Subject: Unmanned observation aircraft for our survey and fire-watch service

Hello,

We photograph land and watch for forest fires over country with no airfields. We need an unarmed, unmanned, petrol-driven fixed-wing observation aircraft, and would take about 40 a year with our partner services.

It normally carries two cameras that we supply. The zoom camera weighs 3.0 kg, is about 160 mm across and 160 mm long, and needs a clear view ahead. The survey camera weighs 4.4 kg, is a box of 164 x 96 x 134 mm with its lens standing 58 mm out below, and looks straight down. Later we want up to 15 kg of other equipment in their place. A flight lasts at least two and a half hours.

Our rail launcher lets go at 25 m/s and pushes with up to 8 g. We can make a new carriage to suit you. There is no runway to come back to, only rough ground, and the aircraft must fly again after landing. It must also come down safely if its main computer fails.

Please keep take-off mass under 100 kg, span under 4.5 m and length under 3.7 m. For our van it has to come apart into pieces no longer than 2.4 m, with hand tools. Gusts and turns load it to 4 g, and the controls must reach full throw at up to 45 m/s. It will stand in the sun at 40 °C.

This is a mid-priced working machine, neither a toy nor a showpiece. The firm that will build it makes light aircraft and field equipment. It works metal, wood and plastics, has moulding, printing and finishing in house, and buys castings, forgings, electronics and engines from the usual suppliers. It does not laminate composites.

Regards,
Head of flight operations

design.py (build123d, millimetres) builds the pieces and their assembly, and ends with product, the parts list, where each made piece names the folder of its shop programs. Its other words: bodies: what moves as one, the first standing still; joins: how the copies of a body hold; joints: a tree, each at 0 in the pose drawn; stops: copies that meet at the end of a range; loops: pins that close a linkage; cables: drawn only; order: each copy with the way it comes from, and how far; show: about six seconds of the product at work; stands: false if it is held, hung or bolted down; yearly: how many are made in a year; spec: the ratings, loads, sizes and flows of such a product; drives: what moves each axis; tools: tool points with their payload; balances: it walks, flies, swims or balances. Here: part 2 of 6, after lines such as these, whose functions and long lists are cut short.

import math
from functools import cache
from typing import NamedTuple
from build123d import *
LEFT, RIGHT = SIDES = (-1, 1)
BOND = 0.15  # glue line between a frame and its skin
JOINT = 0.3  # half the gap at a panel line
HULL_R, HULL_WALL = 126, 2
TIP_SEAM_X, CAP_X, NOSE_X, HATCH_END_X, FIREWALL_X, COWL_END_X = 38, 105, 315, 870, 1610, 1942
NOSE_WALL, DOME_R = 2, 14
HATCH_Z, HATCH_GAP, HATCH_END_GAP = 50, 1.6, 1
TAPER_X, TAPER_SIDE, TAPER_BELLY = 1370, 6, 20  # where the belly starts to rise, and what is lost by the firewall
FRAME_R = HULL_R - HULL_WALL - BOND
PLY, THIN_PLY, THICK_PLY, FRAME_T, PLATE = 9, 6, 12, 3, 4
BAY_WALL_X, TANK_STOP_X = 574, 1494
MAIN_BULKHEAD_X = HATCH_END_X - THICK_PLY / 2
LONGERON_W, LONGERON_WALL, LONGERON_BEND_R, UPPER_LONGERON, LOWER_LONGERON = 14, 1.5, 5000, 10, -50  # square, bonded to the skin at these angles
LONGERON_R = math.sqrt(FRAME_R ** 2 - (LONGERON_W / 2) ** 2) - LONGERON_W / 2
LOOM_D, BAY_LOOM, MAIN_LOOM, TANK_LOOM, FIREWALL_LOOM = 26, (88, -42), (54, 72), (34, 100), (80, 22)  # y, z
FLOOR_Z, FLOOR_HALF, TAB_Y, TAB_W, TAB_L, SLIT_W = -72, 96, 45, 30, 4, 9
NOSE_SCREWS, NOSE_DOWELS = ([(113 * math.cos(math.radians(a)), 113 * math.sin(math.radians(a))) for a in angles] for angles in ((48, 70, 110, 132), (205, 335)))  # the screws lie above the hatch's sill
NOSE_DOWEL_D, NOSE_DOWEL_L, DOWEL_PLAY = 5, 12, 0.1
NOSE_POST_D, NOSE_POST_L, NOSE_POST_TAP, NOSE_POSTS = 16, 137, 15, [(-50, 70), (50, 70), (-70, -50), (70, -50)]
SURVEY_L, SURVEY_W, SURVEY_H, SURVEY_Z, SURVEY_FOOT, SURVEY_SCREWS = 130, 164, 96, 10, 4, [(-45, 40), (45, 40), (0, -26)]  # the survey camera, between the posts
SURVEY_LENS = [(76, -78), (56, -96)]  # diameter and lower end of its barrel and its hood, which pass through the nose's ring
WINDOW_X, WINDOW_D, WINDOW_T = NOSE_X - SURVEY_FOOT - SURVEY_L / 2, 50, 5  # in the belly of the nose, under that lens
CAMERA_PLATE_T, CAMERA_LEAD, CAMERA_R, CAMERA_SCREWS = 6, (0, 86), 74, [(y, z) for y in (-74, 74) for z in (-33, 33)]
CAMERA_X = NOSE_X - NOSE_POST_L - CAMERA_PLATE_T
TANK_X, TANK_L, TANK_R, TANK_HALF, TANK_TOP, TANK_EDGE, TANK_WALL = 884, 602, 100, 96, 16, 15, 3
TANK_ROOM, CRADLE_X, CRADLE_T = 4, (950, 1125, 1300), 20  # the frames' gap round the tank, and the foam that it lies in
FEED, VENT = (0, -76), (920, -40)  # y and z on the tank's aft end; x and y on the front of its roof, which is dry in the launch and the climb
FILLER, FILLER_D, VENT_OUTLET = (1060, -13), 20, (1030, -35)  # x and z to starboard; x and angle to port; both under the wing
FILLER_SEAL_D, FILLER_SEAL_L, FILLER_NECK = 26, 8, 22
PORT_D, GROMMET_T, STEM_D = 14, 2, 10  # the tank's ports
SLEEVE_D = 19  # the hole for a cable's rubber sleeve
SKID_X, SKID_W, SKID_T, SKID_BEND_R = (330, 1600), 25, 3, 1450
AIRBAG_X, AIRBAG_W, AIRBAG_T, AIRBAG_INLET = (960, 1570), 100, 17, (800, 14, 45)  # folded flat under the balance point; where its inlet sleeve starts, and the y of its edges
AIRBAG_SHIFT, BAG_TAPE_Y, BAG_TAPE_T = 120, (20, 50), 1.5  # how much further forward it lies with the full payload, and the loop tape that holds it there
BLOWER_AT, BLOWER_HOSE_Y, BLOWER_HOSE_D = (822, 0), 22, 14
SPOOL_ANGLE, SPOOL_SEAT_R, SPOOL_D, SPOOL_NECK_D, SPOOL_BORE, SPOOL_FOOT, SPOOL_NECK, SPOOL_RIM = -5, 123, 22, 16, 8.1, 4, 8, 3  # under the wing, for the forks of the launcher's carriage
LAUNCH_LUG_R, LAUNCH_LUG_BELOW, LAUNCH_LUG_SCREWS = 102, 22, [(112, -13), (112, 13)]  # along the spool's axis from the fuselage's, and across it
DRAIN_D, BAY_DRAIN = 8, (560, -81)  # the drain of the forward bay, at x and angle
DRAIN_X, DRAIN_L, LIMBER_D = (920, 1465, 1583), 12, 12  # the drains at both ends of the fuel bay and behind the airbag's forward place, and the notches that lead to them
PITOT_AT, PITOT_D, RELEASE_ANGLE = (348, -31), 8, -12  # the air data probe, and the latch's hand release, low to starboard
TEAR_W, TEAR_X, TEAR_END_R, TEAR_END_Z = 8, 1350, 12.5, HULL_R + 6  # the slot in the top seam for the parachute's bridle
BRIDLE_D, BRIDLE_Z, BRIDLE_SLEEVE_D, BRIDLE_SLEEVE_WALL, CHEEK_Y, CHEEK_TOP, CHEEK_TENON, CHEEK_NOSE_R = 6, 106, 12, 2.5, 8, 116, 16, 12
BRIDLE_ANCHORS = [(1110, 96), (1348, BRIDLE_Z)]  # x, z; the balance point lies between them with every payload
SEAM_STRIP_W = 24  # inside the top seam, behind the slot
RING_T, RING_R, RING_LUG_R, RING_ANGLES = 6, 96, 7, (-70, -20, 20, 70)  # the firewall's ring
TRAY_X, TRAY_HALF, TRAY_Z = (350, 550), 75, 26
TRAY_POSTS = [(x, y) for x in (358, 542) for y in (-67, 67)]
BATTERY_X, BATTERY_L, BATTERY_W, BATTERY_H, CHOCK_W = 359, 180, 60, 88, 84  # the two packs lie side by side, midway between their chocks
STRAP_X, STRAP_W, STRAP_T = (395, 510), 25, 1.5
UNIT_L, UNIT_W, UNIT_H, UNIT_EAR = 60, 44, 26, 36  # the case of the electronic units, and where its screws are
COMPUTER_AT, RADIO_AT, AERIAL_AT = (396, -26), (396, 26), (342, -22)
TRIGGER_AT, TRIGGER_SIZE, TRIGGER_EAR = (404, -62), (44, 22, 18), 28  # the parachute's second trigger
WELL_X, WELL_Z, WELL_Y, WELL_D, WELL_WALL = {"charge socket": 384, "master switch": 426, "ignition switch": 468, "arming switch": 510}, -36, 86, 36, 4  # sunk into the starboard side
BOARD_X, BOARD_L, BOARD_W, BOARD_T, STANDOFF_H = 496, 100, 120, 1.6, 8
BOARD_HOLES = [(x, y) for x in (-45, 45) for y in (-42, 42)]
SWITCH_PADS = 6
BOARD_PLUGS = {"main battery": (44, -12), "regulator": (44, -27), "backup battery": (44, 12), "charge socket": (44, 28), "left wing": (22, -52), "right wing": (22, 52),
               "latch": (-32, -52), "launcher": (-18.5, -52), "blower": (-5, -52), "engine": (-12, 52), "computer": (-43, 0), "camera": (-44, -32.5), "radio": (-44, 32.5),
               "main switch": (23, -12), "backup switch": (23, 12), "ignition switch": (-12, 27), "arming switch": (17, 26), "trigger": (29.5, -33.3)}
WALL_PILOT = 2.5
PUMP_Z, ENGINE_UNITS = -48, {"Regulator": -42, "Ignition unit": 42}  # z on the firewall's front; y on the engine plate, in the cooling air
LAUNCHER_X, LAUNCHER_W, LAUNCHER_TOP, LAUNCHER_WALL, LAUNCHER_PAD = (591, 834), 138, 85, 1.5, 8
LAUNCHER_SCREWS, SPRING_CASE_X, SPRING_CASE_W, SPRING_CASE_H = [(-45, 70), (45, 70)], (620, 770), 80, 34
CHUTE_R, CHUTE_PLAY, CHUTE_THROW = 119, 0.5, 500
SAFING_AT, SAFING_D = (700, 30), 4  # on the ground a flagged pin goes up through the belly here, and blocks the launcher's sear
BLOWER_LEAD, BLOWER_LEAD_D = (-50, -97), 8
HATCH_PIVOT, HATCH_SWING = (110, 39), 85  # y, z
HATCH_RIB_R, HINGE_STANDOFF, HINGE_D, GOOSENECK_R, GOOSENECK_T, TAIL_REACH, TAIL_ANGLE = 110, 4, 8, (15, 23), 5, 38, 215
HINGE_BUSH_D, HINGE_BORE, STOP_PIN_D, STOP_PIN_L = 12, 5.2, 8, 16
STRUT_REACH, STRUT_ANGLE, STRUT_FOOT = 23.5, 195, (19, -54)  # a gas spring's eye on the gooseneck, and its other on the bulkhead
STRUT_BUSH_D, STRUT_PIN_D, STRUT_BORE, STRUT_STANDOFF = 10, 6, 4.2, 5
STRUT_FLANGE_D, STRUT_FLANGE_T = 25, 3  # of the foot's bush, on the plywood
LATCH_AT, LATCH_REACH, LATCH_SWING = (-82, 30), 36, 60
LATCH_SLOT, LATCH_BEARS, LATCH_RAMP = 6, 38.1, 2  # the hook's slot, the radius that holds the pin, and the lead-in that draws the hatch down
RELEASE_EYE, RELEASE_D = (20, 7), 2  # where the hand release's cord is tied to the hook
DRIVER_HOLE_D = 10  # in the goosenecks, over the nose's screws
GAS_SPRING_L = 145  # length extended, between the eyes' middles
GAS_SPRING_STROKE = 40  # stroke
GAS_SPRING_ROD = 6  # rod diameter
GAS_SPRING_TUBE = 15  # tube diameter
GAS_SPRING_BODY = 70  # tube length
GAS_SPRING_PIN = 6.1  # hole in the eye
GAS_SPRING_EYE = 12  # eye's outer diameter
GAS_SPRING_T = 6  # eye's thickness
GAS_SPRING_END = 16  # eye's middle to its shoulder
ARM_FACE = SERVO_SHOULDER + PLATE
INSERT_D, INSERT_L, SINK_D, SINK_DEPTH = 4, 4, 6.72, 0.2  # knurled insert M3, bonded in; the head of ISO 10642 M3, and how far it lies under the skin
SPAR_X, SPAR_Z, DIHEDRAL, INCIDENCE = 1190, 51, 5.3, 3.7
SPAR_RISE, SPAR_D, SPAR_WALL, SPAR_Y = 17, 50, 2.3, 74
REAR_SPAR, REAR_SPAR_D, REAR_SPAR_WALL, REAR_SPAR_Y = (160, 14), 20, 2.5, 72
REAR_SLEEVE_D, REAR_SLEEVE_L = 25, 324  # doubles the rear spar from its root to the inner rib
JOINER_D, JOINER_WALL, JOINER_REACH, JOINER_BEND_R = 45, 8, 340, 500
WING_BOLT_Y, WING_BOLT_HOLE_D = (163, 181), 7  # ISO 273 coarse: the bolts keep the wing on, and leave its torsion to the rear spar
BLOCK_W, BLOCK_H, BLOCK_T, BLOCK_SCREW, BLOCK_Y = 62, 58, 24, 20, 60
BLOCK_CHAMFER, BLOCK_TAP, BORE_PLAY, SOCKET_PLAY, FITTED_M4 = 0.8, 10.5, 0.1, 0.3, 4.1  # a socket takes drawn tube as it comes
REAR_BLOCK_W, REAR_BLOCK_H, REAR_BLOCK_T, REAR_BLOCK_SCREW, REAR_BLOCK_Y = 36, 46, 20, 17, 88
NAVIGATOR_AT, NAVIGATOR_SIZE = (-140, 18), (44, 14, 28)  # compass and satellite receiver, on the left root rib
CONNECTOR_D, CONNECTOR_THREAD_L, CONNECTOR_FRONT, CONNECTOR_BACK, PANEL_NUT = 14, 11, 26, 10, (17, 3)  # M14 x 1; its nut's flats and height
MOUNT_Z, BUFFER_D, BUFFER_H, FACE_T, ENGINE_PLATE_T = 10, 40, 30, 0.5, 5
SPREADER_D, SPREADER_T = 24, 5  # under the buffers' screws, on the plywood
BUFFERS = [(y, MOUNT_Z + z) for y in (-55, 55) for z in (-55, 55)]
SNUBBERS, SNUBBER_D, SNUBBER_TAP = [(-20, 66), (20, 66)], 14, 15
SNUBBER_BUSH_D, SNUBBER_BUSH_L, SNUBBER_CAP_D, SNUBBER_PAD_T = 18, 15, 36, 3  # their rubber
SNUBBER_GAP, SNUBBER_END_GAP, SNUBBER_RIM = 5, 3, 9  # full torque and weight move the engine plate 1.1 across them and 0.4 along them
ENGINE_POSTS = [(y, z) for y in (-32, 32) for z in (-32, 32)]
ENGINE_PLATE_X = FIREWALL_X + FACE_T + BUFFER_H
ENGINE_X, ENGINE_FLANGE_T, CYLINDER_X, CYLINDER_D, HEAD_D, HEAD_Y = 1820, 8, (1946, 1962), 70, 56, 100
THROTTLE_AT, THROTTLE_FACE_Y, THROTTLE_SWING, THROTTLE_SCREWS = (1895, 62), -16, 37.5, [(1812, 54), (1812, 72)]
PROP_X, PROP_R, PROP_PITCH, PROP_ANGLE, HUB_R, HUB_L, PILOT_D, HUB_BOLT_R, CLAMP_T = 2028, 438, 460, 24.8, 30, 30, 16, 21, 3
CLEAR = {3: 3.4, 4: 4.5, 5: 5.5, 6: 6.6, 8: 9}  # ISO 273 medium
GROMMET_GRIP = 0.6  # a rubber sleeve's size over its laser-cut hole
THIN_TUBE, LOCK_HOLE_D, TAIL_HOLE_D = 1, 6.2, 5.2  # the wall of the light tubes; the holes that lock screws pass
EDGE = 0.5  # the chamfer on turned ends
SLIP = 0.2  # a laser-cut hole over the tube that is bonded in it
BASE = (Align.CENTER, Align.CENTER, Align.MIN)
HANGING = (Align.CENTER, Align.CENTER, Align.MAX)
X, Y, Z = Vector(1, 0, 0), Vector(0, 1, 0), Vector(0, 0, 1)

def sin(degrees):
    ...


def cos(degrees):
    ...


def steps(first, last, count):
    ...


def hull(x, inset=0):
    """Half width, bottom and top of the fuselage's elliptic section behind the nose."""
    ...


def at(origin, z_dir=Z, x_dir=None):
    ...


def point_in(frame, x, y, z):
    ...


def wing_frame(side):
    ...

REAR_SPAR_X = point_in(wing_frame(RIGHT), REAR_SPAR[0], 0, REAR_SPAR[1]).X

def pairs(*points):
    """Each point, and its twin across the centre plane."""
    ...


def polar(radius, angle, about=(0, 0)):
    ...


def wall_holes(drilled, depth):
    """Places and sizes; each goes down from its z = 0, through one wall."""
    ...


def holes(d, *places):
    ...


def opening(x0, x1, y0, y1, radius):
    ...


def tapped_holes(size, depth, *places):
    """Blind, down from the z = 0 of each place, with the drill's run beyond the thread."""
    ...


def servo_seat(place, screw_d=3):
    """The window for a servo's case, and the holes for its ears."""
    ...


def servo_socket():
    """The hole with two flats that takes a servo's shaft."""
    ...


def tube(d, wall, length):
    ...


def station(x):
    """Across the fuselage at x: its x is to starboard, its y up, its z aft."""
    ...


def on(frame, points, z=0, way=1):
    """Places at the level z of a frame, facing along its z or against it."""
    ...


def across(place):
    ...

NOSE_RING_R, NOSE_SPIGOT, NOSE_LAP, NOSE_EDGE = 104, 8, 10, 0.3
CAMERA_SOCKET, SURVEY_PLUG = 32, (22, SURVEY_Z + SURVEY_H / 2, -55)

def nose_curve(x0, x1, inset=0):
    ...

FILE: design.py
def make_nose_ring():
    with BuildPart() as part:
        with BuildSketch():
            Circle(nose_curve(NOSE_X - PLATE, NOSE_X, NOSE_WALL + BOND / 2)[0][1])
            holes(2 * NOSE_RING_R, (0, 0))
            holes(4, *NOSE_SCREWS)
            holes(NOSE_DOWEL_D, *NOSE_DOWELS)
            with Locations(Pos(HATCH_PIVOT) * Rot(Z=20) * Pos(6, 0)):
                SlotCenterToCenter(12, 12, mode=Mode.SUBTRACT)  # room for the hinge bolt's nut
        extrude(amount=PLATE)
    return part.part


def make_dome():
    with BuildPart() as part:
        Sphere(DOME_R)
        Sphere(DOME_R - 2, mode=Mode.SUBTRACT)
        split(bisect_by=Plane.XY)
    return part.part


def make_camera():
    """Its back lies on z = 0, and it looks along z."""
    with BuildPart() as part:
        with BuildSketch(Plane.XZ):
            outline = [(0, CAMERA_X), (CAMERA_R, CAMERA_X), (CAMERA_R, 116), (50, 50), (22, 50), (22, 36), (11, 36), (11, 14), (0, 14)]
            Polygon(*[(r, CAMERA_X - x) for r, x in outline], align=None)
        revolve(axis=Axis.Z)
        with BuildSketch():
            with Locations(*{(0, y) for _, y in CAMERA_SCREWS}):
                SlotCenterToCenter(2 * CAMERA_SCREWS[-1][0], 12)
            holes(CLEAR[4], *CAMERA_SCREWS)
        extrude(amount=PLATE)
        with Locations((0, CAMERA_R + 4, CAMERA_SOCKET)):
            Cylinder(5, 10, align=BASE)
    return part.part


def make_camera_plate():
    """Its rim seats in the nose cone, which steadies it."""
    with BuildPart() as part:
        with BuildSketch():
            Circle(round(nose_curve(CAMERA_X, NOSE_X, NOSE_WALL + 2 * SLIP)[0][1], 1))
            holes(CLEAR[6], *NOSE_POSTS)
            holes(4, *CAMERA_SCREWS)
            holes(SLEEVE_D, CAMERA_LEAD)
            holes(100, (0, 0))
        extrude(amount=CAMERA_PLATE_T)
    return part.part


@cache
def make_nose_post():
    return post(NOSE_POST_D, NOSE_POST_L, 6, NOSE_POST_TAP)


def make_survey_camera():
    """Its three feet lie on z = 0, and it looks down, against y."""
    with BuildPart() as part:
        with BuildSketch(Plane.XY.offset(-SURVEY_FOOT)):
            with Locations((0, SURVEY_Z)):
                RectangleRounded(SURVEY_W, SURVEY_H, 16)
        extrude(amount=-SURVEY_L)
        with Locations(*SURVEY_SCREWS):
            Cylinder(10, SURVEY_FOOT, align=HANGING)
        tapped_holes(5, 10, *SURVEY_SCREWS)
        with Locations(at((0, 0, WINDOW_X - NOSE_X), -Y)):
            for d, end in SURVEY_LENS:
                Cylinder(d / 2, -end, align=BASE)
        with Locations(SURVEY_PLUG):
            Box(16, 16, 10)
    return part.part


def make_pitot_probe():
    """Its flange is bonded on the skin, and it points against x."""
    with BuildPart() as part:
        Cylinder(PITOT_D, 2, align=BASE)
        Cylinder(PITOT_D / 2, 8, align=HANGING)
        Cylinder(PITOT_D / 2, 50, align=BASE)
        with Locations(at((0, 0, 45), -X)):
            Cylinder(3, 95, align=BASE)
            with Locations((0, 0, 95)):
                Cone(3, 1.5, 6, align=BASE)
    return part.part


# ---------------------------------------------------------------- Frame of the fuselage

SPAR_FRAME_X = (SPAR_X - BLOCK_W / 2 - FRAME_T, SPAR_X + BLOCK_W / 2)
REAR_SPAR_FRAME_X, REAR_FRAME_X = REAR_SPAR_X - REAR_BLOCK_W / 2 - FRAME_T, REAR_SPAR_X + REAR_BLOCK_W / 2
TANK_FRAME_X = (*SPAR_FRAME_X, REAR_SPAR_FRAME_X, REAR_FRAME_X)
LUG_SCREWS = pairs(*[tuple(point_in(Rot(Z=SPOOL_ANGLE), u, v, 0))[:2] for u, v in LAUNCH_LUG_SCREWS])
FIREWALL_FRONT_X = FIREWALL_X - THICK_PLY
FLOOR_X = {"avionics": (NOSE_X + PLY, BAY_WALL_X), "parachute": (BAY_WALL_X + PLY, MAIN_BULKHEAD_X)}
STOP_AT, STRUT_EYE = polar(TAIL_REACH, TAIL_ANGLE, HATCH_PIVOT), polar(STRUT_REACH, STRUT_ANGLE, HATCH_PIVOT)
JOINER_Z = SPAR_Z + JOINER_BEND_R * (1 / cos(DIHEDRAL) - 1)
FUEL_WAY_Z = -84
RING_SCREWS = pairs(*[polar(RING_R, angle, (0, MOUNT_Z)) for angle in RING_ANGLES])
FIREWALL_WAYS = [*pairs(FIREWALL_LOOM), (0, FUEL_WAY_Z)]
FIREWALL_BORES = [((0, 0, 5),), ((0, -3, 4), (0, 3, 4), (5, 0, 3)), ((0, 0, 6),)]  # in the seal of each way, y, z and size: they close round leads and hose
UNIT_EARS, TRIGGER_EARS = ([(side * reach, 0) for side in SIDES] for reach in (UNIT_EAR, TRIGGER_EAR))
BLOWER_SCREWS = [(BLOWER_AT[0], y) for y, _ in UNIT_EARS]
LONGERON_STRAIGHT, LONGERON_BEND = TAPER_X - NOSE_X, 2.6  # the upper longerons' length as far as the taper, and their bend behind it
SEAM_STRIP_Z = math.sqrt(FRAME_R ** 2 - (SEAM_STRIP_W / 2) ** 2) - HULL_WALL
SKID_BEND = math.degrees(math.asin((SKID_X[1] - TAPER_X) / SKID_BEND_R))


def spar_frame(side):
    return Pos(SPAR_X, 0, SPAR_Z) * Rot(X=side * DIHEDRAL)


JOINER_BLOCKS = [spar_frame(side) * Pos(0, side * BLOCK_Y) * Rot(X=90) for side in SIDES]
REAR_BLOCKS = [spar_frame(side) * Pos(REAR_SPAR_X - SPAR_X, side * REAR_BLOCK_Y, point_in(wing_frame(0), REAR_SPAR[0], 0, REAR_SPAR[1]).Z - SPAR_Z) * Rot(X=90) for side in SIDES]


def block_screws(out=0, faces=SIDES, width=BLOCK_W, pitch=BLOCK_SCREW):
    """On a block's side faces, or so far out from them."""
    return [at((face * (width / 2 + out), y, 0), X * face) for face in faces for y in (-pitch, pitch)]


def rear_block_screws(out=0, faces=SIDES):
    return block_screws(out, faces, REAR_BLOCK_W, REAR_BLOCK_SCREW)


def hull_outline(x, inset=HULL_WALL + BOND, mode=Mode.ADD):
    half, bottom, top = hull(x, inset)
    with Locations((0, (top + bottom) / 2)):
        Ellipse(half, (top - bottom) / 2, mode=mode)


def longeron_places(angle, radius=LONGERON_R):
    """Left and right, in a frame's plane; x points outward."""
    return [Rot(Z=turn) * Pos(radius, 0) for turn in (180 - angle, angle)]


def longeron_notches(x=NOSE_X):
    """For a frame whose aft face is at x. Where the hull narrows, the lower longerons have ended and the upper ones follow it."""
    behind = max(x - TAPER_X, 0)
    floor = LONGERON_R - (LONGERON_W + SLIP) / 2 - behind ** 2 / (2 * LONGERON_BEND_R)
    with Locations(*[place for angle in (UPPER_LONGERON, LOWER_LONGERON)[:1 if behind else 2] for place in longeron_places(angle, floor)]):
        Rectangle(2 * LONGERON_W, LONGERON_W + SLIP, align=(Align.MIN, Align.CENTER), mode=Mode.SUBTRACT)


def bay_bulkhead():
    """What the three bulkheads of the forward bay share: the longerons' notches and the floor's mortises."""
    Circle(FRAME_R)
    longeron_notches()
    with Locations(*pairs((TAB_Y, FLOOR_Z - THIN_PLY + (SLIT_W - SLIP) / 2))):
        Rectangle(TAB_W + SLIP, SLIT_W, mode=Mode.SUBTRACT)


def hatch_seats():
    """For the hinge bolt and the gas spring's foot, and the slot whose end stops the open hatch."""
    holes(CLEAR[5], HATCH_PIVOT)
    holes(CLEAR[4], STRUT_FOOT)
    sweep_angle = HATCH_SWING - math.degrees((SLIT_W - STOP_PIN_D) / 2 / TAIL_REACH)
    SlotArc(CenterArc(HATCH_PIVOT, TAIL_REACH, TAIL_ANGLE, -sweep_angle, mode=Mode.PRIVATE), SLIT_W, mode=Mode.SUBTRACT)


def bridle_slit(width, floor):
    """Lets the parachute's bridle rise out."""
    with Locations((0, HULL_R)):
        SlotOverall(2 * (HULL_R - floor), width, rotation=90, mode=Mode.SUBTRACT)


def limber_notch(x=NOSE_X):
    """Lets spilt fuel run along the belly to the drains."""
    holes(LIMBER_D, (0, hull(x, HULL_WALL + BOND)[1]))


def tank_outline(grow=0):
    with BuildSketch() as sketch:
        Circle(TANK_R + grow)
        with Locations((0, TANK_TOP + grow)):
            Rectangle(2 * (TANK_HALF + grow), 2 * HULL_R, align=(Align.CENTER, Align.MAX), mode=Mode.INTERSECT)
        fillet(sketch.vertices().group_by(Axis.Y)[-1], TANK_EDGE + grow)
        fillet(sketch.vertices().filter_by(lambda v: v.Y < 0 and abs(v.X) > TANK_HALF + grow - 1), TANK_R / 2 + grow)
    return sketch.face()


def make_front_bulkhead():
    with BuildPart() as part:
        with BuildSketch():
            bay_bulkhead()
            hatch_seats()
            holes(CLEAR[4], *NOSE_SCREWS)
            holes(NOSE_DOWEL_D + DOWEL_PLAY, *NOSE_DOWELS)
            holes(CLEAR[5], *SURVEY_SCREWS)
            holes(CLEAR[6], *NOSE_POSTS)
            holes(LOOM_D, CAMERA_LEAD)
        extrude(amount=PLY)
    return part.part


def make_bay_wall():
    with BuildPart() as part:
        with BuildSketch():
            bay_bulkhead()
            servo_seat(Pos(LATCH_AT) * Rot(Z=90), CLEAR[3])
            holes(LOOM_D, *pairs(BAY_LOOM))
            holes(CLEAR[5], *LAUNCHER_SCREWS)
            holes(BLOWER_LEAD_D, BLOWER_LEAD)
            holes(90, (0, 10))
            holes(2 * DRAIN_D, (0, -FRAME_R))
        extrude(amount=PLY)
    return part.part


def make_main_bulkhead():
    with BuildPart() as part:
        with BuildSketch():
            bay_bulkhead()
            hatch_seats()
            holes(LOOM_D, *pairs(MAIN_LOOM))
            bridle_slit(2 * CHEEK_Y, BRIDLE_Z - 2 * BRIDLE_D)
        extrude(amount=THICK_PLY)
    return part.part


def tank_frame(screws, slit=False):
    """A ring that stands clear of the tank, with the wing's blocks above it and the launch lugs beside it. The bridle's cheeks pass through its slit, or end in its mortises."""
    with BuildPart() as part:
        with BuildSketch():
            Circle(FRAME_R)
            add(tank_outline(TANK_ROOM), mode=Mode.SUBTRACT)
            longeron_notches()
            holes(LOOM_D, *pairs(TANK_LOOM))
            holes(50, (0, 60))
            holes(CLEAR[4], *[across(screw) for screw in screws])
            holes(CLEAR[5], *LUG_SCREWS)
            limber_notch()
            if slit:
                bridle_slit(2 * (CHEEK_Y + PLATE + 1), JOINER_Z)
            else:
                with Locations(*pairs((CHEEK_Y + PLATE / 2, BRIDLE_Z))):
                    Rectangle(PLATE + SLIP, CHEEK_TENON + SLIP, mode=Mode.SUBTRACT)
        extrude(amount=FRAME_T)
    return part.part


@cache
def make_spar_frame():
    return tank_frame([block * screw for block in JOINER_BLOCKS for screw in block_screws(faces=[RIGHT])], slit=True)


def make_rear_spar_frame():
    return tank_frame([block * screw for block in REAR_BLOCKS for screw in rear_block_screws(faces=[LEFT])], slit=True)


def make_rear_frame():
    return tank_frame([block * screw for block in REAR_BLOCKS for screw in rear_block_screws(faces=[RIGHT])])


@cache
def make_tank_cradle():
    with BuildPart() as part:
        with BuildSketch():
            Circle(FRAME_R)
            split(bisect_by=Plane((0, TANK_TOP + CRADLE_T, 0), z_dir=-Y))
            add(tank_outline(), mode=Mode.SUBTRACT)
            longeron_notches()
            limber_notch()
        extrude(amount=CRADLE_T)
    return part.part


def make_tank_stop():
    with BuildPart() as part:
        with BuildSketch():
            hull_outline(TANK_STOP_X + PLY)
            longeron_notches(TANK_STOP_X + PLY)
            limber_notch(TANK_STOP_X + PLY)
            holes(LOOM_D, *pairs(TANK_LOOM), FEED)
            holes(50, (0, 55))
            with Locations((0, SEAM_STRIP_Z - SLIP / 2)):
                Rectangle(SEAM_STRIP_W + SLIP, PLY, align=(Align.CENTER, Align.MIN), mode=Mode.SUBTRACT)
        extrude(amount=PLY)
    return part.part

def make_firewall_ring():
    """Bonded in the hull. The firewall unscrews from it with the engine, and so bares the pump and the tank's outlets."""
    with BuildPart() as part:
        with BuildSketch():
            hull_outline(FIREWALL_FRONT_X)
            holes(2 * RING_R, (0, MOUNT_Z))
            holes(LOOM_D, (0, FUEL_WAY_Z))
            with Locations(*RING_SCREWS):
                Circle(RING_LUG_R)
            holes(5, *RING_SCREWS)
            longeron_notches(FIREWALL_FRONT_X)
        extrude(amount=RING_T)
    return part.part


def firewall_holes():
    holes(CLEAR[8], *BUFFERS, *SNUBBERS)
    holes(CLEAR[5], *RING_SCREWS)
    holes(SLEEVE_D, *FIREWALL_WAYS)


def make_firewall():
    with BuildPart() as part:
        with BuildSketch():
            hull_outline(FIREWALL_X, HULL_WALL + 2 * JOINT)
            firewall_holes()
            holes(WALL_PILOT, *[(y, PUMP_Z) for y, _ in UNIT_EARS])
        extrude(amount=THICK_PLY)
    return part.part


def make_firewall_face():
    """Its edge lies sunk in the seam between hull and cowl."""
    with BuildPart() as part:
        with BuildSketch():
            hull_outline(FIREWALL_X, 1.2)
            firewall_holes()
        extrude(amount=FACE_T)
    return part.part


@cache
def make_upper_longeron():
    with BuildPart() as part:
        with BuildLine(Plane.XZ) as path:
            Line((0, 0), (0, LONGERON_STRAIGHT))
            JernArc((0, LONGERON_STRAIGHT), (0, 1), LONGERON_BEND_R, LONGERON_BEND)
        with BuildSketch():
            Rectangle(LONGERON_W, LONGERON_W)
            Rectangle(LONGERON_W - 2 * LONGERON_WALL, LONGERON_W - 2 * LONGERON_WALL, mode=Mode.SUBTRACT)
        sweep(path=path.wire())
    return part.part


@cache
def make_lower_longeron():
    """Solid: it takes the nose's weight in compression when the aircraft lands."""
    with BuildPart() as part:
        Box(LONGERON_W, LONGERON_W, round(REAR_FRAME_X) + FRAME_T - NOSE_X, align=BASE)
    return part.part


def launch_lug_screws(length):
    return [place for way in SIDES for place in on(Location(), LAUNCH_LUG_SCREWS, way * length / 2, way)]


def launch_lug(length):
    """Screwed between two frames, which take the launch's pitching couple, and bonded to the skin and under the upper longeron, which take its push; x is the spool's axis."""
    with BuildPart() as part:
        with BuildSketch():
            Circle(FRAME_R)
            with Locations((LAUNCH_LUG_R, -LAUNCH_LUG_BELOW)):
                Rectangle(HULL_R, HULL_R, align=Align.MIN, mode=Mode.INTERSECT)
            with Locations(Rot(Z=UPPER_LONGERON - SPOOL_ANGLE) * Pos(0, -LONGERON_W / 2 - BOND)):
                Rectangle(2 * HULL_R, HULL_R, align=Align.MIN, mode=Mode.SUBTRACT)
        extrude(amount=length / 2, both=True)
        tapped_holes(5, BLOCK_TAP, *launch_lug_screws(length))
        with Locations(at((SPOOL_SEAT_R, 0, 0), X)):
            Cylinder((SPOOL_D + 1) / 2, SPOOL_FOOT, align=BASE, mode=Mode.SUBTRACT)
            Hole(4)  # M8
    return part.part


@cache
def make_front_launch_lug():
    return launch_lug(BLOCK_W)


@cache
def make_rear_launch_lug():
    return launch_lug(REAR_BLOCK_W)


@cache
def make_launch_spool():
    """Four of them take the launch, 6.6 kN at 8 g with the full payload, and hold the aircraft against its engine before it. They lie 70 under the balance point, which adds 1.4 kN up or down on each."""
    with BuildPart() as part:
        Cylinder(SPOOL_D / 2, SPOOL_FOOT + SPOOL_NECK + SPOOL_RIM, align=BASE)
        with BuildSketch(Plane.XY.offset(SPOOL_FOOT)):
            Circle(SPOOL_D / 2)
            Circle(SPOOL_NECK_D / 2, mode=Mode.SUBTRACT)
        extrude(amount=SPOOL_NECK, mode=Mode.SUBTRACT)
        Hole(SPOOL_BORE / 2)
    return part.part


def floor_outline(x0, x1):
    with Locations(((x0 + x1) / 2, 0)):
        Rectangle(x1 - x0, 2 * FLOOR_HALF)
        with Locations(*[(0, side * TAB_Y) for side in SIDES]):
            Rectangle(x1 - x0 + 2 * TAB_L, TAB_W)


def make_avionics_floor():
    with BuildPart() as part:
        with BuildSketch():
            floor_outline(*FLOOR_X["avionics"])
            holes(CLEAR[4], *TRAY_POSTS)
            holes(BLOWER_LEAD_D, AERIAL_AT, (BAY_WALL_X - 22, BLOWER_LEAD[0]))
            with Locations(*[(x, side * (BATTERY_W + 2)) for x in STRAP_X for side in SIDES]):
                SlotOverall(STRAP_W + 6, 5, mode=Mode.SUBTRACT)
        extrude(amount=THIN_PLY)
    return part.part


@cache
def make_battery_chock():
    """One fills the floor ahead of the batteries and one behind them, so that the walls take their 8 g at the launch; the aerial's socket stands in the hole, and the flange of the gas spring's foot in the notch."""
    length = BATTERY_X - FLOOR_X["avionics"][0] - 2 * BOND
    with BuildPart() as part:
        with BuildSketch():
            Rectangle(length, CHOCK_W)
            holes(20, (0, AERIAL_AT[1]))
            with Locations((-length / 2, STRUT_FOOT[0])):
                RectangleRounded(4 * STRUT_FLANGE_T, STRUT_FLANGE_D, 2, mode=Mode.SUBTRACT)
        extrude(amount=PLY)
    return part.part


def make_parachute_floor():
    with BuildPart() as part:
        with BuildSketch():
            floor_outline(*FLOOR_X["parachute"])
            opening(SPRING_CASE_X[0] - CHUTE_PLAY, SPRING_CASE_X[1] + CHUTE_PLAY, -SPRING_CASE_W / 2 - CHUTE_PLAY, SPRING_CASE_W / 2 + CHUTE_PLAY, 10)
            holes(CLEAR[3], *BLOWER_SCREWS)
            holes(20, *[(MAIN_BULKHEAD_X - 18, y) for y in (-55, -25)])  # air for the blower
        extrude(amount=THIN_PLY)
        with Locations(*[(x, y, THIN_PLY) for x, y in BLOWER_SCREWS]):
            Cone(1.5, SINK_D / 2 + SINK_DEPTH, SINK_D / 2 + SINK_DEPTH - 1.5, align=HANGING, mode=Mode.SUBTRACT)
    return part.part


def make_tear_strip():
    """Closes the slot in the top seam. Both legs of the bridle tear it out; nothing else lies over them."""
    with BuildPart() as part:
        Box(TEAR_X + TEAR_END_R - 4 - HATCH_END_X - JOINT, TEAR_W - BORE_PLAY, HULL_WALL, align=(Align.MIN, Align.CENTER, Align.MIN))
    return part.part


def make_seam_strip():
    with BuildPart() as part:
        Box(math.floor(FIREWALL_FRONT_X - RING_T - REAR_FRAME_X - FRAME_T), SEAM_STRIP_W, HULL_WALL, align=(Align.MIN, Align.CENTER, Align.MIN))
    return part.part


def make_belly_strip():
    """Laps the belly's seam; its outer face lies on z = 0."""
    with BuildPart() as part:
        with BuildLine(Plane.XZ) as path:
            Line((SKID_X[0], SKID_T), (TAPER_X, SKID_T))
            JernArc((TAPER_X, SKID_T), (1, 0), SKID_BEND_R, SKID_BEND)
        with BuildSketch(Plane.YZ.offset(SKID_X[0])):
            Rectangle(SKID_W, SKID_T, align=(Align.CENTER, Align.MIN))
        sweep(path=path.wire())
        with Locations(*[Pos(min(x, TAPER_X), 0, SKID_T + SKID_BEND_R) * Rot(Y=-math.degrees(max(x - TAPER_X, 0) / SKID_BEND_R)) * Pos(0, 0, -SKID_BEND_R) for x in DRAIN_X]):
            Cylinder(DRAIN_D / 2, 4 * SKID_T, mode=Mode.SUBTRACT)
    return part.part


def airbag_section(x, first=-AIRBAG_W, last=AIRBAG_W):
    """Folded on the belly and over its strip, from y = first to y = last."""
    half, bottom, top = hull(x)
    edge = (top + bottom) / 2 - (top - bottom) / 2 * math.sqrt(1 - (AIRBAG_W / 2 / half) ** 2)
    with BuildSketch() as sketch:
        with BuildLine():
            rim = ThreePointArc((-AIRBAG_W / 2, edge - 3), (0, bottom - AIRBAG_T), (AIRBAG_W / 2, edge - 3))
            Polyline(rim @ 1, (AIRBAG_W / 2, 0), (-AIRBAG_W / 2, 0), rim @ 0)
        make_face()
        hull_outline(x, -BOND, Mode.SUBTRACT)
        Rectangle(SKID_W + 1, 2 * (SKID_T + 2 * BOND - bottom), mode=Mode.SUBTRACT)
        with Locations(((first + last) / 2, 0)):
            Rectangle(last - first, 4 * HULL_R, mode=Mode.INTERSECT)
    return station(x) * sketch.face()


def make_airbag():
    """As it lies folded in its cover, with the sleeve that leads to it from the blower, and with its hook-and-loop tape, whose outer half is bonded to the belly. Blown up, it is 320 deep, and stops a descent of 5 m/s with about 8 g."""
    with BuildPart() as part:
        extrude(airbag_section(AIRBAG_X[0]), amount=TAPER_X - AIRBAG_X[0], dir=X)
        loft([airbag_section(x) for x in steps(TAPER_X, AIRBAG_X[1], 4)])
        extrude(airbag_section(*AIRBAG_INLET), amount=AIRBAG_X[0] - AIRBAG_INLET[0], dir=X)
    return part.part


def make_bag_tape():
    """Loop tape ahead of the airbag, for its forward place; the rest lies under the bag and its sleeve."""
    with BuildPart() as part:
        with BuildSketch(Plane.YZ.offset(AIRBAG_X[0] - AIRBAG_SHIFT)):
            Circle(HULL_R + BOND + BAG_TAPE_T)
            Circle(HULL_R + BOND, mode=Mode.SUBTRACT)
            with Locations((-BAG_TAPE_Y[0], 0)):
                Rectangle(BAG_TAPE_Y[1] - BAG_TAPE_Y[0], 2 * HULL_R, align=Align.MAX, mode=Mode.INTERSECT)
        extrude(amount=AIRBAG_SHIFT - JOINT)
    return part.part


def make_blower():
    """Its ears lie on z = 0."""
    with BuildPart() as part:
        Cylinder(30, UNIT_H, align=BASE)
        unit_ears()
        with Locations((BLOWER_HOSE_Y, 0, UNIT_H)):
            Cylinder(BLOWER_HOSE_D / 2, 6, align=BASE)
    return part.part


@cache
def make_bridle_cheek():
    """Two of them lead the parachute's pull into the joiner and the rear frame; x and y are the aircraft's x and z."""
    ring_r = BLOCK_W / 2 - 1
    with BuildPart() as part:
        with BuildSketch():
            Polygon((SPAR_X - ring_r, JOINER_Z), (SPAR_X + ring_r, JOINER_Z + 8), (REAR_FRAME_X, BRIDLE_Z - CHEEK_TENON), (REAR_FRAME_X, CHEEK_TOP), (SPAR_X - 12, CHEEK_TOP),
                    *[polar(CHEEK_NOSE_R, angle, BRIDLE_ANCHORS[0]) for angle in (96, 240)], align=None)
            with Locations(BRIDLE_ANCHORS[0]):
                Circle(CHEEK_NOSE_R)
            with Locations((SPAR_X, JOINER_Z)):
                Circle(ring_r)
            with Locations((REAR_FRAME_X, BRIDLE_Z)):
                Rectangle(2 * FRAME_T, CHEEK_TENON)
            holes(JOINER_D + 2 * SOCKET_PLAY + 2 * SLIP, (SPAR_X, JOINER_Z))
            holes(LOCK_HOLE_D, *BRIDLE_ANCHORS)
        extrude(amount=PLATE)
    return part.part


@cache
def make_bridle_sleeve():
    return tube(BRIDLE_SLEEVE_D, BRIDLE_SLEEVE_WALL, 2 * CHEEK_Y)


def make_joiner():
    bend = JOINER_BEND_R * math.tan(math.radians(DIHEDRAL))
    ends, knees = ([Vector(0, side * reach * cos(DIHEDRAL), reach * sin(DIHEDRAL)) for side in SIDES] for reach in (JOINER_REACH, bend))
    with BuildPart() as part:
        with BuildLine() as path:
            first = Line(ends[0], knees[0])
            TangentArc(*knees, tangent=first % 1)
            Line(knees[1], ends[1])
        with BuildSketch(Plane(ends[0], x_dir=X, z_dir=first % 0)):
            Circle(JOINER_D / 2)
            Circle(JOINER_D / 2 - JOINER_WALL, mode=Mode.SUBTRACT)
        sweep(path=path.wire())
        wall_holes([(place, 6) for place in joiner_holes()], JOINER_WALL + 3)
    return part.part


def joiner_holes():
    """Tapped M6: two for the blocks' lock screws, and four for the wing bolts."""
    return [Pos(-SPAR_X, 0, -SPAR_Z) * place for place in [block * at(Y * JOINER_D / 2, Y) for block in JOINER_BLOCKS] + wing_bolts(JOINER_D / 2)]


def wing_bolts(radius):
    return [wing_frame(side) * at((0, side * y, SPAR_RISE - radius), -Z) for side in SIDES for y in WING_BOLT_Y]


def block(width, height, thickness, bore, screws, lock=False):
    with BuildPart() as part:
        Box(width, height, thickness)
        Hole((bore + SOCKET_PLAY) / 2)
        chamfer(part.edges().filter_by(GeomType.CIRCLE), BLOCK_CHAMFER)
        tapped_holes(4, BLOCK_TAP, *screws)
        if lock:
            with Locations(at(Y * height / 2, Y)):
                Cylinder(CLEAR[6] / 2, height / 2, align=HANGING, mode=Mode.SUBTRACT)
    return part.part


@cache
def make_tube_block():
    """Holds the joiner or a boom's tube. Its lock screw is threaded into the tube, and draws it tight against the bore."""
    return block(BLOCK_W, BLOCK_H, BLOCK_T, JOINER_D, block_screws(), lock=True)


@cache
def make_rear_spar_block():
    return block(REAR_BLOCK_W, REAR_BLOCK_H, REAR_BLOCK_T, REAR_SLEEVE_D, rear_block_screws())


# ---------------------------------------------------------------- Fuel

STEM_L, BARB_L, FITTING_BORE = 10, 14, 2.5
TANK_END_R = 12


def tank_body(inset=0):
    with BuildPart() as part:
        extrude(Pos(0, 0, inset) * tank_outline(-inset), amount=TANK_L - 2 * inset, dir=Z)
        fillet(part.edges().group_by(Axis.Z)[0] + part.edges().group_by(Axis.Z)[-1], TANK_END_R - inset)
    return part.part


def tank_ports():
    """Filler, feed and vent."""
    return [at((TANK_HALF, FILLER[1], FILLER[0] - TANK_X), X), Pos(*FEED, TANK_L), at((VENT[1], TANK_TOP, VENT[0] - TANK_X), Y)]


def make_tank():
    with BuildPart() as part:
        add(tank_body())
        add(tank_body(TANK_WALL), mode=Mode.SUBTRACT)
        with Locations(*tank_ports()):
            Cylinder(PORT_D / 2, 2 * TANK_WALL, align=HANGING, mode=Mode.SUBTRACT)
    return part.part


@cache
def make_tank_pad():
    with BuildPart() as part:
        with BuildSketch():
            add(tank_outline(-TANK_END_R + 6))
            holes(LOOM_D, FEED)
            holes(14, STRUT_FOOT)
        extrude(amount=TANK_X - MAIN_BULKHEAD_X - THICK_PLY)
    return part.part


@cache
def make_tank_grommet():
    """Snaps into a port, and is squeezed there by the fitting's stem."""
    with BuildPart() as part:
        Cylinder(PORT_D / 2 + 3, GROMMET_T, align=BASE)
        Cylinder(PORT_D / 2, TANK_WALL, align=HANGING)
        with Locations((0, 0, -TANK_WALL)):
            Cone(PORT_D / 2 - 0.5, PORT_D / 2 + 0.7, GROMMET_T, align=HANGING)
        Hole(STEM_D / 2 - 0.25)
    return part.part


def fitting(tail_d, tail_l, inner_tail=0):
    """Its collar lies on the grommet at z = 0, and its bead locks behind it."""
    with BuildPart() as part:
        Cylinder(7, 5, align=BASE)
        Cylinder(STEM_D / 2, STEM_L, align=HANGING)
        with Locations((0, 0, -STEM_L)):
            Cone(STEM_D / 2 - 0.5, STEM_D / 2 + 0.5, STEM_L - 2 * GROMMET_T - TANK_WALL, align=BASE)
            if inner_tail:
                Cylinder(tail_d / 2, inner_tail, align=HANGING)
        Cylinder(tail_d / 2, 5 + tail_l, align=BASE)
        Hole(FITTING_BORE / 2)
    return part.part


def make_hose_barb():
    return fitting(4.4, BARB_L, BARB_L)


def make_vent_valve():
    """It opens straight into the air under the tank's roof."""
    return fitting(4.4, BARB_L)


def make_filler_valve():
    """Its mouth is flush with the skin."""
    return fitting(FILLER_D, FILLER_NECK)


def make_filler_seal():
    """Squeezed between the filler's neck and the skin, it keeps what is spilt there outside."""
    return tube(FILLER_SEAL_D + GROMMET_GRIP, (FILLER_SEAL_D - FILLER_D) / 2 + GROMMET_GRIP, FILLER_SEAL_L)


# ---------------------------------------------------------------- Avionics bay

TRAY = Pos(0, 0, TRAY_Z + FRAME_T)
BOARD = TRAY * Pos(BOARD_X, 0, STANDOFF_H)
TRAY_UNITS = {"Flight computer": TRAY * Pos(COMPUTER_AT), "Radio": TRAY * Pos(RADIO_AT)}
TRIGGER = TRAY * Pos(TRIGGER_AT)
PUMP = at((FIREWALL_FRONT_X, 0, PUMP_Z), -X, Y)
PLATE_UNITS = {name: at((ENGINE_PLATE_X + ENGINE_PLATE_T, y, 0), X, Y) for name, y in ENGINE_UNITS.items()}
UNIT_EAR_T, SWITCH_D, SWITCH_LUG, WELL_FLOOR = 2, 12, (4, 9, -17), 3
TRAY_POST_D, TRAY_POST_L, TRAY_POST_TAP = 12, TRAY_Z - FLOOR_Z, 12
WELL = at((0, WELL_Y - WELL_FLOOR, WELL_Z), Y, X)
LAUNCHER_PADS = [at((LAUNCHER_X[0] - LAUNCHER_PAD, y, z - FLOOR_Z), -X) for y, z in LAUNCHER_SCREWS]


def make_tray():
    with BuildPart() as part:
        with BuildSketch():
            with Locations((sum(TRAY_X) / 2, 0)):
                RectangleRounded(TRAY_X[1] - TRAY_X[0], 2 * TRAY_HALF, 6)
            holes(CLEAR[4], *TRAY_POSTS)
            holes(3, *[(x + u, y) for x, y in (COMPUTER_AT, RADIO_AT) for u, _ in UNIT_EARS], *[(BOARD_X + x, y) for x, y in BOARD_HOLES])
            holes(3, *[(TRIGGER_AT[0] + u, TRIGGER_AT[1]) for u, _ in TRIGGER_EARS])
            opening(BOARD_X - 34, BOARD_X + 34, -36, 36, 8)
        extrude(amount=FRAME_T)
    return part.part


def post(d, length, size, depth):
    with BuildPart() as part:
        Cylinder(d / 2, length, align=BASE)
        chamfer(part.edges().filter_by(GeomType.CIRCLE), EDGE)
        tapped_holes(size, depth, Rot(X=180), Pos(0, 0, length))
    return part.part


@cache
def make_tray_post():
    return post(TRAY_POST_D, TRAY_POST_L, 4, TRAY_POST_TAP)


@cache
def make_board_spacer():
    return tube(6, 1.4, STANDOFF_H)


def make_power_board():
    with BuildPart() as part:
        with BuildSketch():
            Rectangle(BOARD_L, BOARD_W)
            holes(3.2, *BOARD_HOLES)
            holes(1.7, *[(x + side * SWITCH_PADS / 2, y) for name, (x, y) in BOARD_PLUGS.items() if "switch" in name for side in SIDES])
        extrude(amount=BOARD_T)
    return part.part


def unit_ears(screws=UNIT_EARS):
    with BuildSketch() as ears:
        SlotCenterToCenter(math.dist(*screws), 10)
        holes(3.7, *screws)
    extrude(ears.sketch, amount=UNIT_EAR_T)


@cache
def make_unit(sockets=2):
    """The case of a bought electronic unit, with two ears and a row of sockets."""
    with BuildPart() as part:
        with BuildSketch():
            RectangleRounded(UNIT_L, UNIT_W, 4)
        extrude(amount=UNIT_H)
        unit_ears()
        with Locations(*[(x, 0, UNIT_H) for x in steps(-15, 15, sockets - 1)]):
            Cylinder(6, 6, align=BASE)
    return part.part


def make_trigger_unit():
    with BuildPart() as part:
        with BuildSketch():
            RectangleRounded(*TRIGGER_SIZE[:2], 4)
        extrude(amount=TRIGGER_SIZE[2])
        unit_ears(TRIGGER_EARS)
        Cylinder(6, TRIGGER_SIZE[2] + 6, align=BASE)
    return part.part


@cache
def make_battery():
    with BuildPart() as part:
        with BuildSketch():
            RectangleRounded(BATTERY_L, BATTERY_W, 4)
        extrude(amount=BATTERY_H)
        with Locations((BATTERY_L / 2, 0, BATTERY_H - 30)):
            Box(16, 16, 10)  # its plug
    return part.part


@cache
def make_battery_strap():
    width, height = 2 * BATTERY_W, BATTERY_H + THIN_PLY
    with BuildPart() as part:
        with BuildSketch():
            RectangleRounded(width + 2 * STRAP_T, height + 2 * STRAP_T, STRAP_T)
            Rectangle(width, height, mode=Mode.SUBTRACT)
        extrude(amount=STRAP_W / 2, both=True)
    return part.part


def switch_lugs(poles):
    return [(x, side * SWITCH_LUG[1]) for x in ((0,), (-SWITCH_LUG[0], SWITCH_LUG[0]))[poles - 1] for side in SIDES]


def make_toggle_switch(poles):
    """Its case seats under the panel at z = 0."""
    with BuildPart() as part:
        Box(15, 28, 14, align=HANGING)
        with Locations(*switch_lugs(poles)):
            Box(5, 0.8, 20, align=HANGING)
        Cylinder(SWITCH_D / 2, 12, align=BASE)
        with Locations(Pos(0, 0, 9) * Rot(X=8)):
            Cone(1.8, 2.6, 19, align=BASE)
    return part.part


def make_switch_well():
    """Bonded behind the skin, it sinks the switches and the charge socket below it; x is the aircraft's, and z points to starboard."""
    cups = [(x, 0) for x in WELL_X.values()]
    with BuildPart() as part:
        with BuildSketch():
            with Locations(*cups):
                Circle(WELL_D / 2 + WELL_WALL)
            holes(CONNECTOR_D + SLIP, cups[0])
            holes(SWITCH_D + SLIP, *cups[1:])
        extrude(amount=HULL_R - WELL_Y + WELL_FLOOR)
        with Locations(*[(x, y, WELL_FLOOR) for x, y in cups]):
            Cylinder(WELL_D / 2, HULL_R, align=BASE, mode=Mode.SUBTRACT)
        with Locations(at((0, WELL_Z, WELL_FLOOR - WELL_Y), X)):
            Cylinder(FRAME_R, HATCH_END_X, align=BASE, mode=Mode.INTERSECT)
    return part.part


def make_radio_aerial():
    """Its base lies under the floor at z = 0, and its socket stands up through it."""
    with BuildPart() as part:
        Cylinder(14, 3, align=HANGING)
        Cylinder(6, 38, align=HANGING)
        Cylinder(3.2, 12, align=BASE)
    return part.part


def make_navigator():
    with BuildPart() as part:
        Box(*NAVIGATOR_SIZE, align=BASE)
        fillet(part.edges().filter_by(Axis.Z), 3)
    return part.part


def make_launcher():
    """The open case that the pack is pressed into; its springs hang below the floor, and the floor's top is z = 0."""
    length, height = LAUNCHER_X[1] - LAUNCHER_X[0], LAUNCHER_TOP - FLOOR_Z
    with BuildPart() as part:
        with Locations((sum(LAUNCHER_X) / 2, 0, 0)):
            Box(length, LAUNCHER_W, height, align=BASE)
            with Locations((0, 0, LAUNCHER_WALL)):
                Box(length - 2 * LAUNCHER_WALL, LAUNCHER_W - 2 * LAUNCHER_WALL, height, align=BASE, mode=Mode.SUBTRACT)
        with BuildSketch():
            with Locations((sum(SPRING_CASE_X) / 2, 0)):
                RectangleRounded(SPRING_CASE_X[1] - SPRING_CASE_X[0], SPRING_CASE_W, 10)
        extrude(amount=-SPRING_CASE_H)
        with Locations(*LAUNCHER_PADS):
            Cylinder(10, LAUNCHER_PAD, align=HANGING)
        tapped_holes(5, LAUNCHER_PAD - 0.5, *LAUNCHER_PADS)
        with Locations((*SAFING_AT, -SPRING_CASE_H)):
            Cylinder(SAFING_D / 2, SPRING_CASE_H - 6, align=BASE, mode=Mode.SUBTRACT)
    return part.part


def make_parachute():
    """The pack, 5.8 litres, on the launcher's piston."""
    inset = LAUNCHER_WALL + CHUTE_PLAY
    with BuildPart() as part:
        with BuildSketch(Plane.YZ.offset(LAUNCHER_X[0] + inset)):
            with Locations((0, LAUNCHER_WALL)):
                Rectangle(LAUNCHER_W - 2 * inset, CHUTE_R - FLOOR_Z, align=(Align.CENTER, Align.MIN))
            with Locations((0, -FLOOR_Z)):
                Circle(CHUTE_R, mode=Mode.INTERSECT)
        extrude(amount=LAUNCHER_X[1] - LAUNCHER_X[0] - 2 * inset)
        fillet(part.faces().sort_by(Axis.Z)[-1].edges(), 8)
    return part.part


# ---------------------------------------------------------------- Hatch

LATCH_PIN = (LATCH_AT[0], LATCH_AT[1] + LATCH_REACH)
LATCH_RIB_X = BAY_WALL_X - ARM_FACE - 2 - PLATE
HINGE_FACES = [(NOSE_X + PLY, 1, PLY), (MAIN_BULKHEAD_X, -1, THICK_PLY)]  # x of each bulkhead's face, the way into the bay, its thickness
HINGE_PLAY = 0.3
HINGE_BUSH_L = HINGE_STANDOFF + GOOSENECK_T + HINGE_PLAY
GOOSENECK_OUT = HINGE_STANDOFF + HINGE_PLAY / 2
STRUT_JOURNAL = GAS_SPRING_T + 2 * SLIP
STRUT_FOOT_STANDOFF = GOOSENECK_OUT + GOOSENECK_T + STRUT_STANDOFF
RELEASE_X = BAY_WALL_X - ARM_FACE + PLATE / 2


def hatch_bow():
    Circle(FRAME_R)
    Circle(HATCH_RIB_R, mode=Mode.SUBTRACT)
    split(bisect_by=Plane((0, HATCH_Z + 2, 0), z_dir=Y))


@cache
def make_gooseneck():
    """A rib of the hatch: its neck swings round the edge of the side skin, and its tail carries the gas spring's eye and the stop pin."""
    inner, outer = GOOSENECK_R
    with BuildPart() as part:
        with BuildSketch():
            hatch_bow()
            SlotArc(CenterArc(HATCH_PIVOT, (inner + outer) / 2, 105, STRUT_ANGLE - 105, mode=Mode.PRIVATE), outer - inner)
            with Locations(Pos(HATCH_PIVOT) * Rot(Z=TAIL_ANGLE)):
                Circle(7)
                with Locations((TAIL_REACH / 2, 0)):
                    SlotCenterToCenter(TAIL_REACH, 10)
            Polygon(HATCH_PIVOT, STRUT_EYE, STOP_AT, align=None)
            with Locations(STRUT_EYE, STOP_AT):
                Circle(STOP_PIN_D)
            with Locations(*NOSE_SCREWS):
                Circle(DRIVER_HOLE_D)
            holes(DRIVER_HOLE_D, *NOSE_SCREWS)
            holes(HINGE_D + 0.2, HATCH_PIVOT)
            holes(4, STRUT_EYE)
            holes(STOP_PIN_D, STOP_AT)
        extrude(amount=GOOSENECK_T)
    return part.part


def make_latch_rib():
    with BuildPart() as part:
        with BuildSketch():
            hatch_bow()
            with Locations(LATCH_PIN):
                Circle(9)
            holes(4, LATCH_PIN)
        extrude(amount=PLATE)
    return part.part


def pivot_bush(d, standoff, journal_d, journal_l, bore):
    with BuildPart() as part:
        Cylinder(d / 2, standoff, align=BASE)
        Cylinder(journal_d / 2, standoff + journal_l, align=BASE)
        Hole(bore / 2)
    return part.part


@cache
def make_hinge_bush():
    return pivot_bush(HINGE_BUSH_D, HINGE_STANDOFF, HINGE_D, GOOSENECK_T + HINGE_PLAY, HINGE_BORE)


@cache
def make_eye_bush():
    return pivot_bush(STRUT_BUSH_D, STRUT_STANDOFF, STRUT_PIN_D, STRUT_JOURNAL, STRUT_BORE)


@cache
def make_foot_bush():
    """Its flange spreads the gas spring's moment over the bulkhead."""
    with BuildPart() as part:
        add(pivot_bush(STRUT_BUSH_D, STRUT_FOOT_STANDOFF, STRUT_PIN_D, STRUT_JOURNAL, STRUT_BORE))
        with BuildSketch():
            Circle(STRUT_FLANGE_D / 2)
            holes(STRUT_BORE, (0, 0))
        extrude(amount=STRUT_FLANGE_T)
    return part.part


def dowel(d, length):
    """ISO 2338."""
    with BuildPart() as part:
        Cylinder(d / 2, length, align=BASE)
        chamfer(part.edges().filter_by(GeomType.CIRCLE), 0.1 * d)
    return part.part


@cache
def make_stop_pin():
    """Pressed into a gooseneck's tail: its tip runs in the bulkhead's slot."""
    return dowel(STOP_PIN_D, STOP_PIN_L)


@cache
def make_nose_dowel():
    """Two are pressed into the nose's ring, low down, where no key would reach a screw."""
    return dowel(NOSE_DOWEL_D, NOSE_DOWEL_L)


def gas_spring_helper(x, way):
    with BuildPart() as eye:  # a flat eye at x, its neck pointing along way
        Cylinder(GAS_SPRING_EYE / 2, GAS_SPRING_T)
        with Locations((way * (GAS_SPRING_END - 3) / 2, 0, 0)):
            Box(GAS_SPRING_END - 3, 0.8 * GAS_SPRING_EYE, GAS_SPRING_T)
        with Locations(Location((way * (GAS_SPRING_END - 1.5), 0, 0), (0, 90, 0))):
            Cylinder(0.45 * GAS_SPRING_EYE, 3)  # the round shoulder
        Cylinder(GAS_SPRING_PIN / 2, GAS_SPRING_T, mode=Mode.SUBTRACT)
    return eye.part.moved(Location((x, 0, 0)))

def make_gas_spring_tube():
    with BuildPart() as tube:
        with Locations(Location((GAS_SPRING_END, 0, 0), (0, 90, 0))):
            Cylinder(GAS_SPRING_TUBE / 2, GAS_SPRING_BODY, align=(Align.CENTER, Align.CENTER, Align.MIN))
        fillet(tube.faces().sort_by(Axis.X)[0].edges(), 0.2 * GAS_SPRING_TUBE)
        fillet(tube.faces().sort_by(Axis.X)[-1].edges(), 0.1 * GAS_SPRING_TUBE)
        with Locations(Location((GAS_SPRING_END + GAS_SPRING_BODY - 0.6 * GAS_SPRING_TUBE, 0, 0), (0, 90, 0))):
            Torus(GAS_SPRING_TUBE / 2 + 0.6, 1.2, mode=Mode.SUBTRACT)  # the groove rolled in to hold the rod's guide
        with Locations(Location((GAS_SPRING_END + GAS_SPRING_BODY, 0, 0), (0, 90, 0))):
            Cylinder(GAS_SPRING_ROD / 2 + 0.1, GAS_SPRING_BODY - 6, align=(Align.CENTER, Align.CENTER, Align.MAX), mode=Mode.SUBTRACT)
        add(gas_spring_helper(0, 1))
    return tube.part


def make_gas_spring_rod():
    with BuildPart() as rod:
        with Locations(Location((GAS_SPRING_L - GAS_SPRING_END, 0, 0), (0, 90, 0))):
            Cylinder(GAS_SPRING_ROD / 2, GAS_SPRING_L - 2 * GAS_SPRING_END - 8 - GAS_SPRING_STROKE, align=(Align.CENTER, Align.CENTER, Align.MAX))  # its inner end stops short of the tube's end when pushed in
        add(gas_spring_helper(GAS_SPRING_L, -1))
    return rod.part


def make_latch_hook():
    with BuildPart() as part:
        with BuildSketch() as sketch:
            Polygon((0, -9), (LATCH_REACH + 9, -7), (LATCH_REACH + 9, 6), (LATCH_REACH, 13), (0, 9), align=None)
            fillet(sketch.vertices().filter_by(lambda v: v.X > 1), 3)
            Circle(9)
            holes(RELEASE_D + 1, RELEASE_EYE)
            SlotArc(CenterArc((0, 0), LATCH_BEARS - LATCH_SLOT / 2, 2, -25, mode=Mode.PRIVATE), LATCH_SLOT, mode=Mode.SUBTRACT)
            Polygon(polar(LATCH_BEARS - 1, -2), polar(LATCH_BEARS - 1, -13), polar(LATCH_BEARS + LATCH_RAMP, -13), align=None, mode=Mode.SUBTRACT)
            add(servo_socket(), mode=Mode.SUBTRACT)
        extrude(amount=PLATE)
    return part.part


# ---------------------------------------------------------------- Engine and propeller

ENGINE = Pos(ENGINE_X, 0, 0)
PROP = at((PROP_X, 0, 0), X, (0, cos(PROP_ANGLE), sin(PROP_ANGLE)))
HUB_BOLTS = [polar(HUB_BOLT_R, angle) for angle in range(30, 360, 60)]
ENGINE_POST_D, ENGINE_POST_L, ENGINE_POST_TAP = 16, ENGINE_X - ENGINE_PLATE_X - ENGINE_PLATE_T, 18
CRANK_FLANGE_T, CRANK_D, COWL_RING_L, COWL_RING_T, COWL_RING_FACET = 12, 20, 22, 9, 15
SNUBBER_L, SNUBBER_HOLE_D = BUFFER_H + ENGINE_PLATE_T + SNUBBER_END_GAP + SNUBBER_PAD_T, SNUBBER_BUSH_D + 2 * SNUBBER_GAP
SILENCER, SILENCER_R, SPARK_PLUG_Y = (38, 66), 18, 76
THROTTLE_PLATE = at((0, THROTTLE_FACE_Y, 0), -Y, X)  # its x is aft, its y up


@cache
def make_buffer_plate():
    with BuildPart() as part:
        Cylinder(BUFFER_D / 2 - 0.3, 2, align=BASE)
        Cylinder(6.2, 9, align=BASE)
        Cylinder(4, 8, align=BASE, mode=Mode.SUBTRACT)
    return part.part


@cache
def make_buffer_rubber():
    with BuildPart() as part:
        with Locations((0, 0, BUFFER_H / 2)):
            Cylinder(BUFFER_D / 2, BUFFER_H - 4)
        with Locations((0, 0, 0), (0, 0, BUFFER_H)):
            Cylinder(6.22, 18.04, mode=Mode.SUBTRACT)
    return part.part


@cache
def make_spreader():
    return tube(SPREADER_D, (SPREADER_D - CLEAR[8]) / 2, SPREADER_T)


def make_engine_plate():
    with BuildPart() as part:
        with BuildSketch():
            with Locations((0, MOUNT_Z)):
                RectangleRounded(2 * BUFFERS[-1][0] + BUFFER_D, 2 * BUFFERS[-1][0] + BUFFER_D, BUFFER_D / 2)
            ears = [(y + u, 0) for y in ENGINE_UNITS.values() for u, _ in UNIT_EARS]
            SlotCenterToCenter(2 * ears[-1][0], 12)
            with Locations((0, SNUBBERS[0][1])):
                SlotCenterToCenter(math.dist(*SNUBBERS), SNUBBER_HOLE_D + 2 * SNUBBER_RIM)
            holes(3, *ears)
            holes(CLEAR[8], *BUFFERS)
            holes(CLEAR[6], *ENGINE_POSTS)
            holes(SNUBBER_HOLE_D, *SNUBBERS)
        extrude(amount=ENGINE_PLATE_T)
    return part.part


@cache
def make_snubber():
    """Stands through the engine plate, clear of it at full power. The cap on its end limits the upper buffers' stretch, and holds the engine if they tear."""
    with BuildPart() as part:
        add(post(SNUBBER_D, SNUBBER_L, 8, SNUBBER_TAP))
        Hole(3.4)
    return part.part


@cache
def make_snubber_bush():
    """Faces the snubber and its cap with rubber, so that the plate never meets metal; the back of its flange is z = 0."""
    with BuildPart() as part:
        Cylinder(SNUBBER_CAP_D / 2, SNUBBER_PAD_T, align=HANGING)
        Cylinder(SNUBBER_BUSH_D / 2, SNUBBER_BUSH_L, align=HANGING)
        Hole((SNUBBER_D - GROMMET_GRIP) / 2)
    return part.part


@cache
def make_snubber_cap():
    return tube(SNUBBER_CAP_D, (SNUBBER_CAP_D - CLEAR[8]) / 2, SPREADER_T)


@cache
def make_engine_post():
    return post(ENGINE_POST_D, ENGINE_POST_L, 6, ENGINE_POST_TAP)
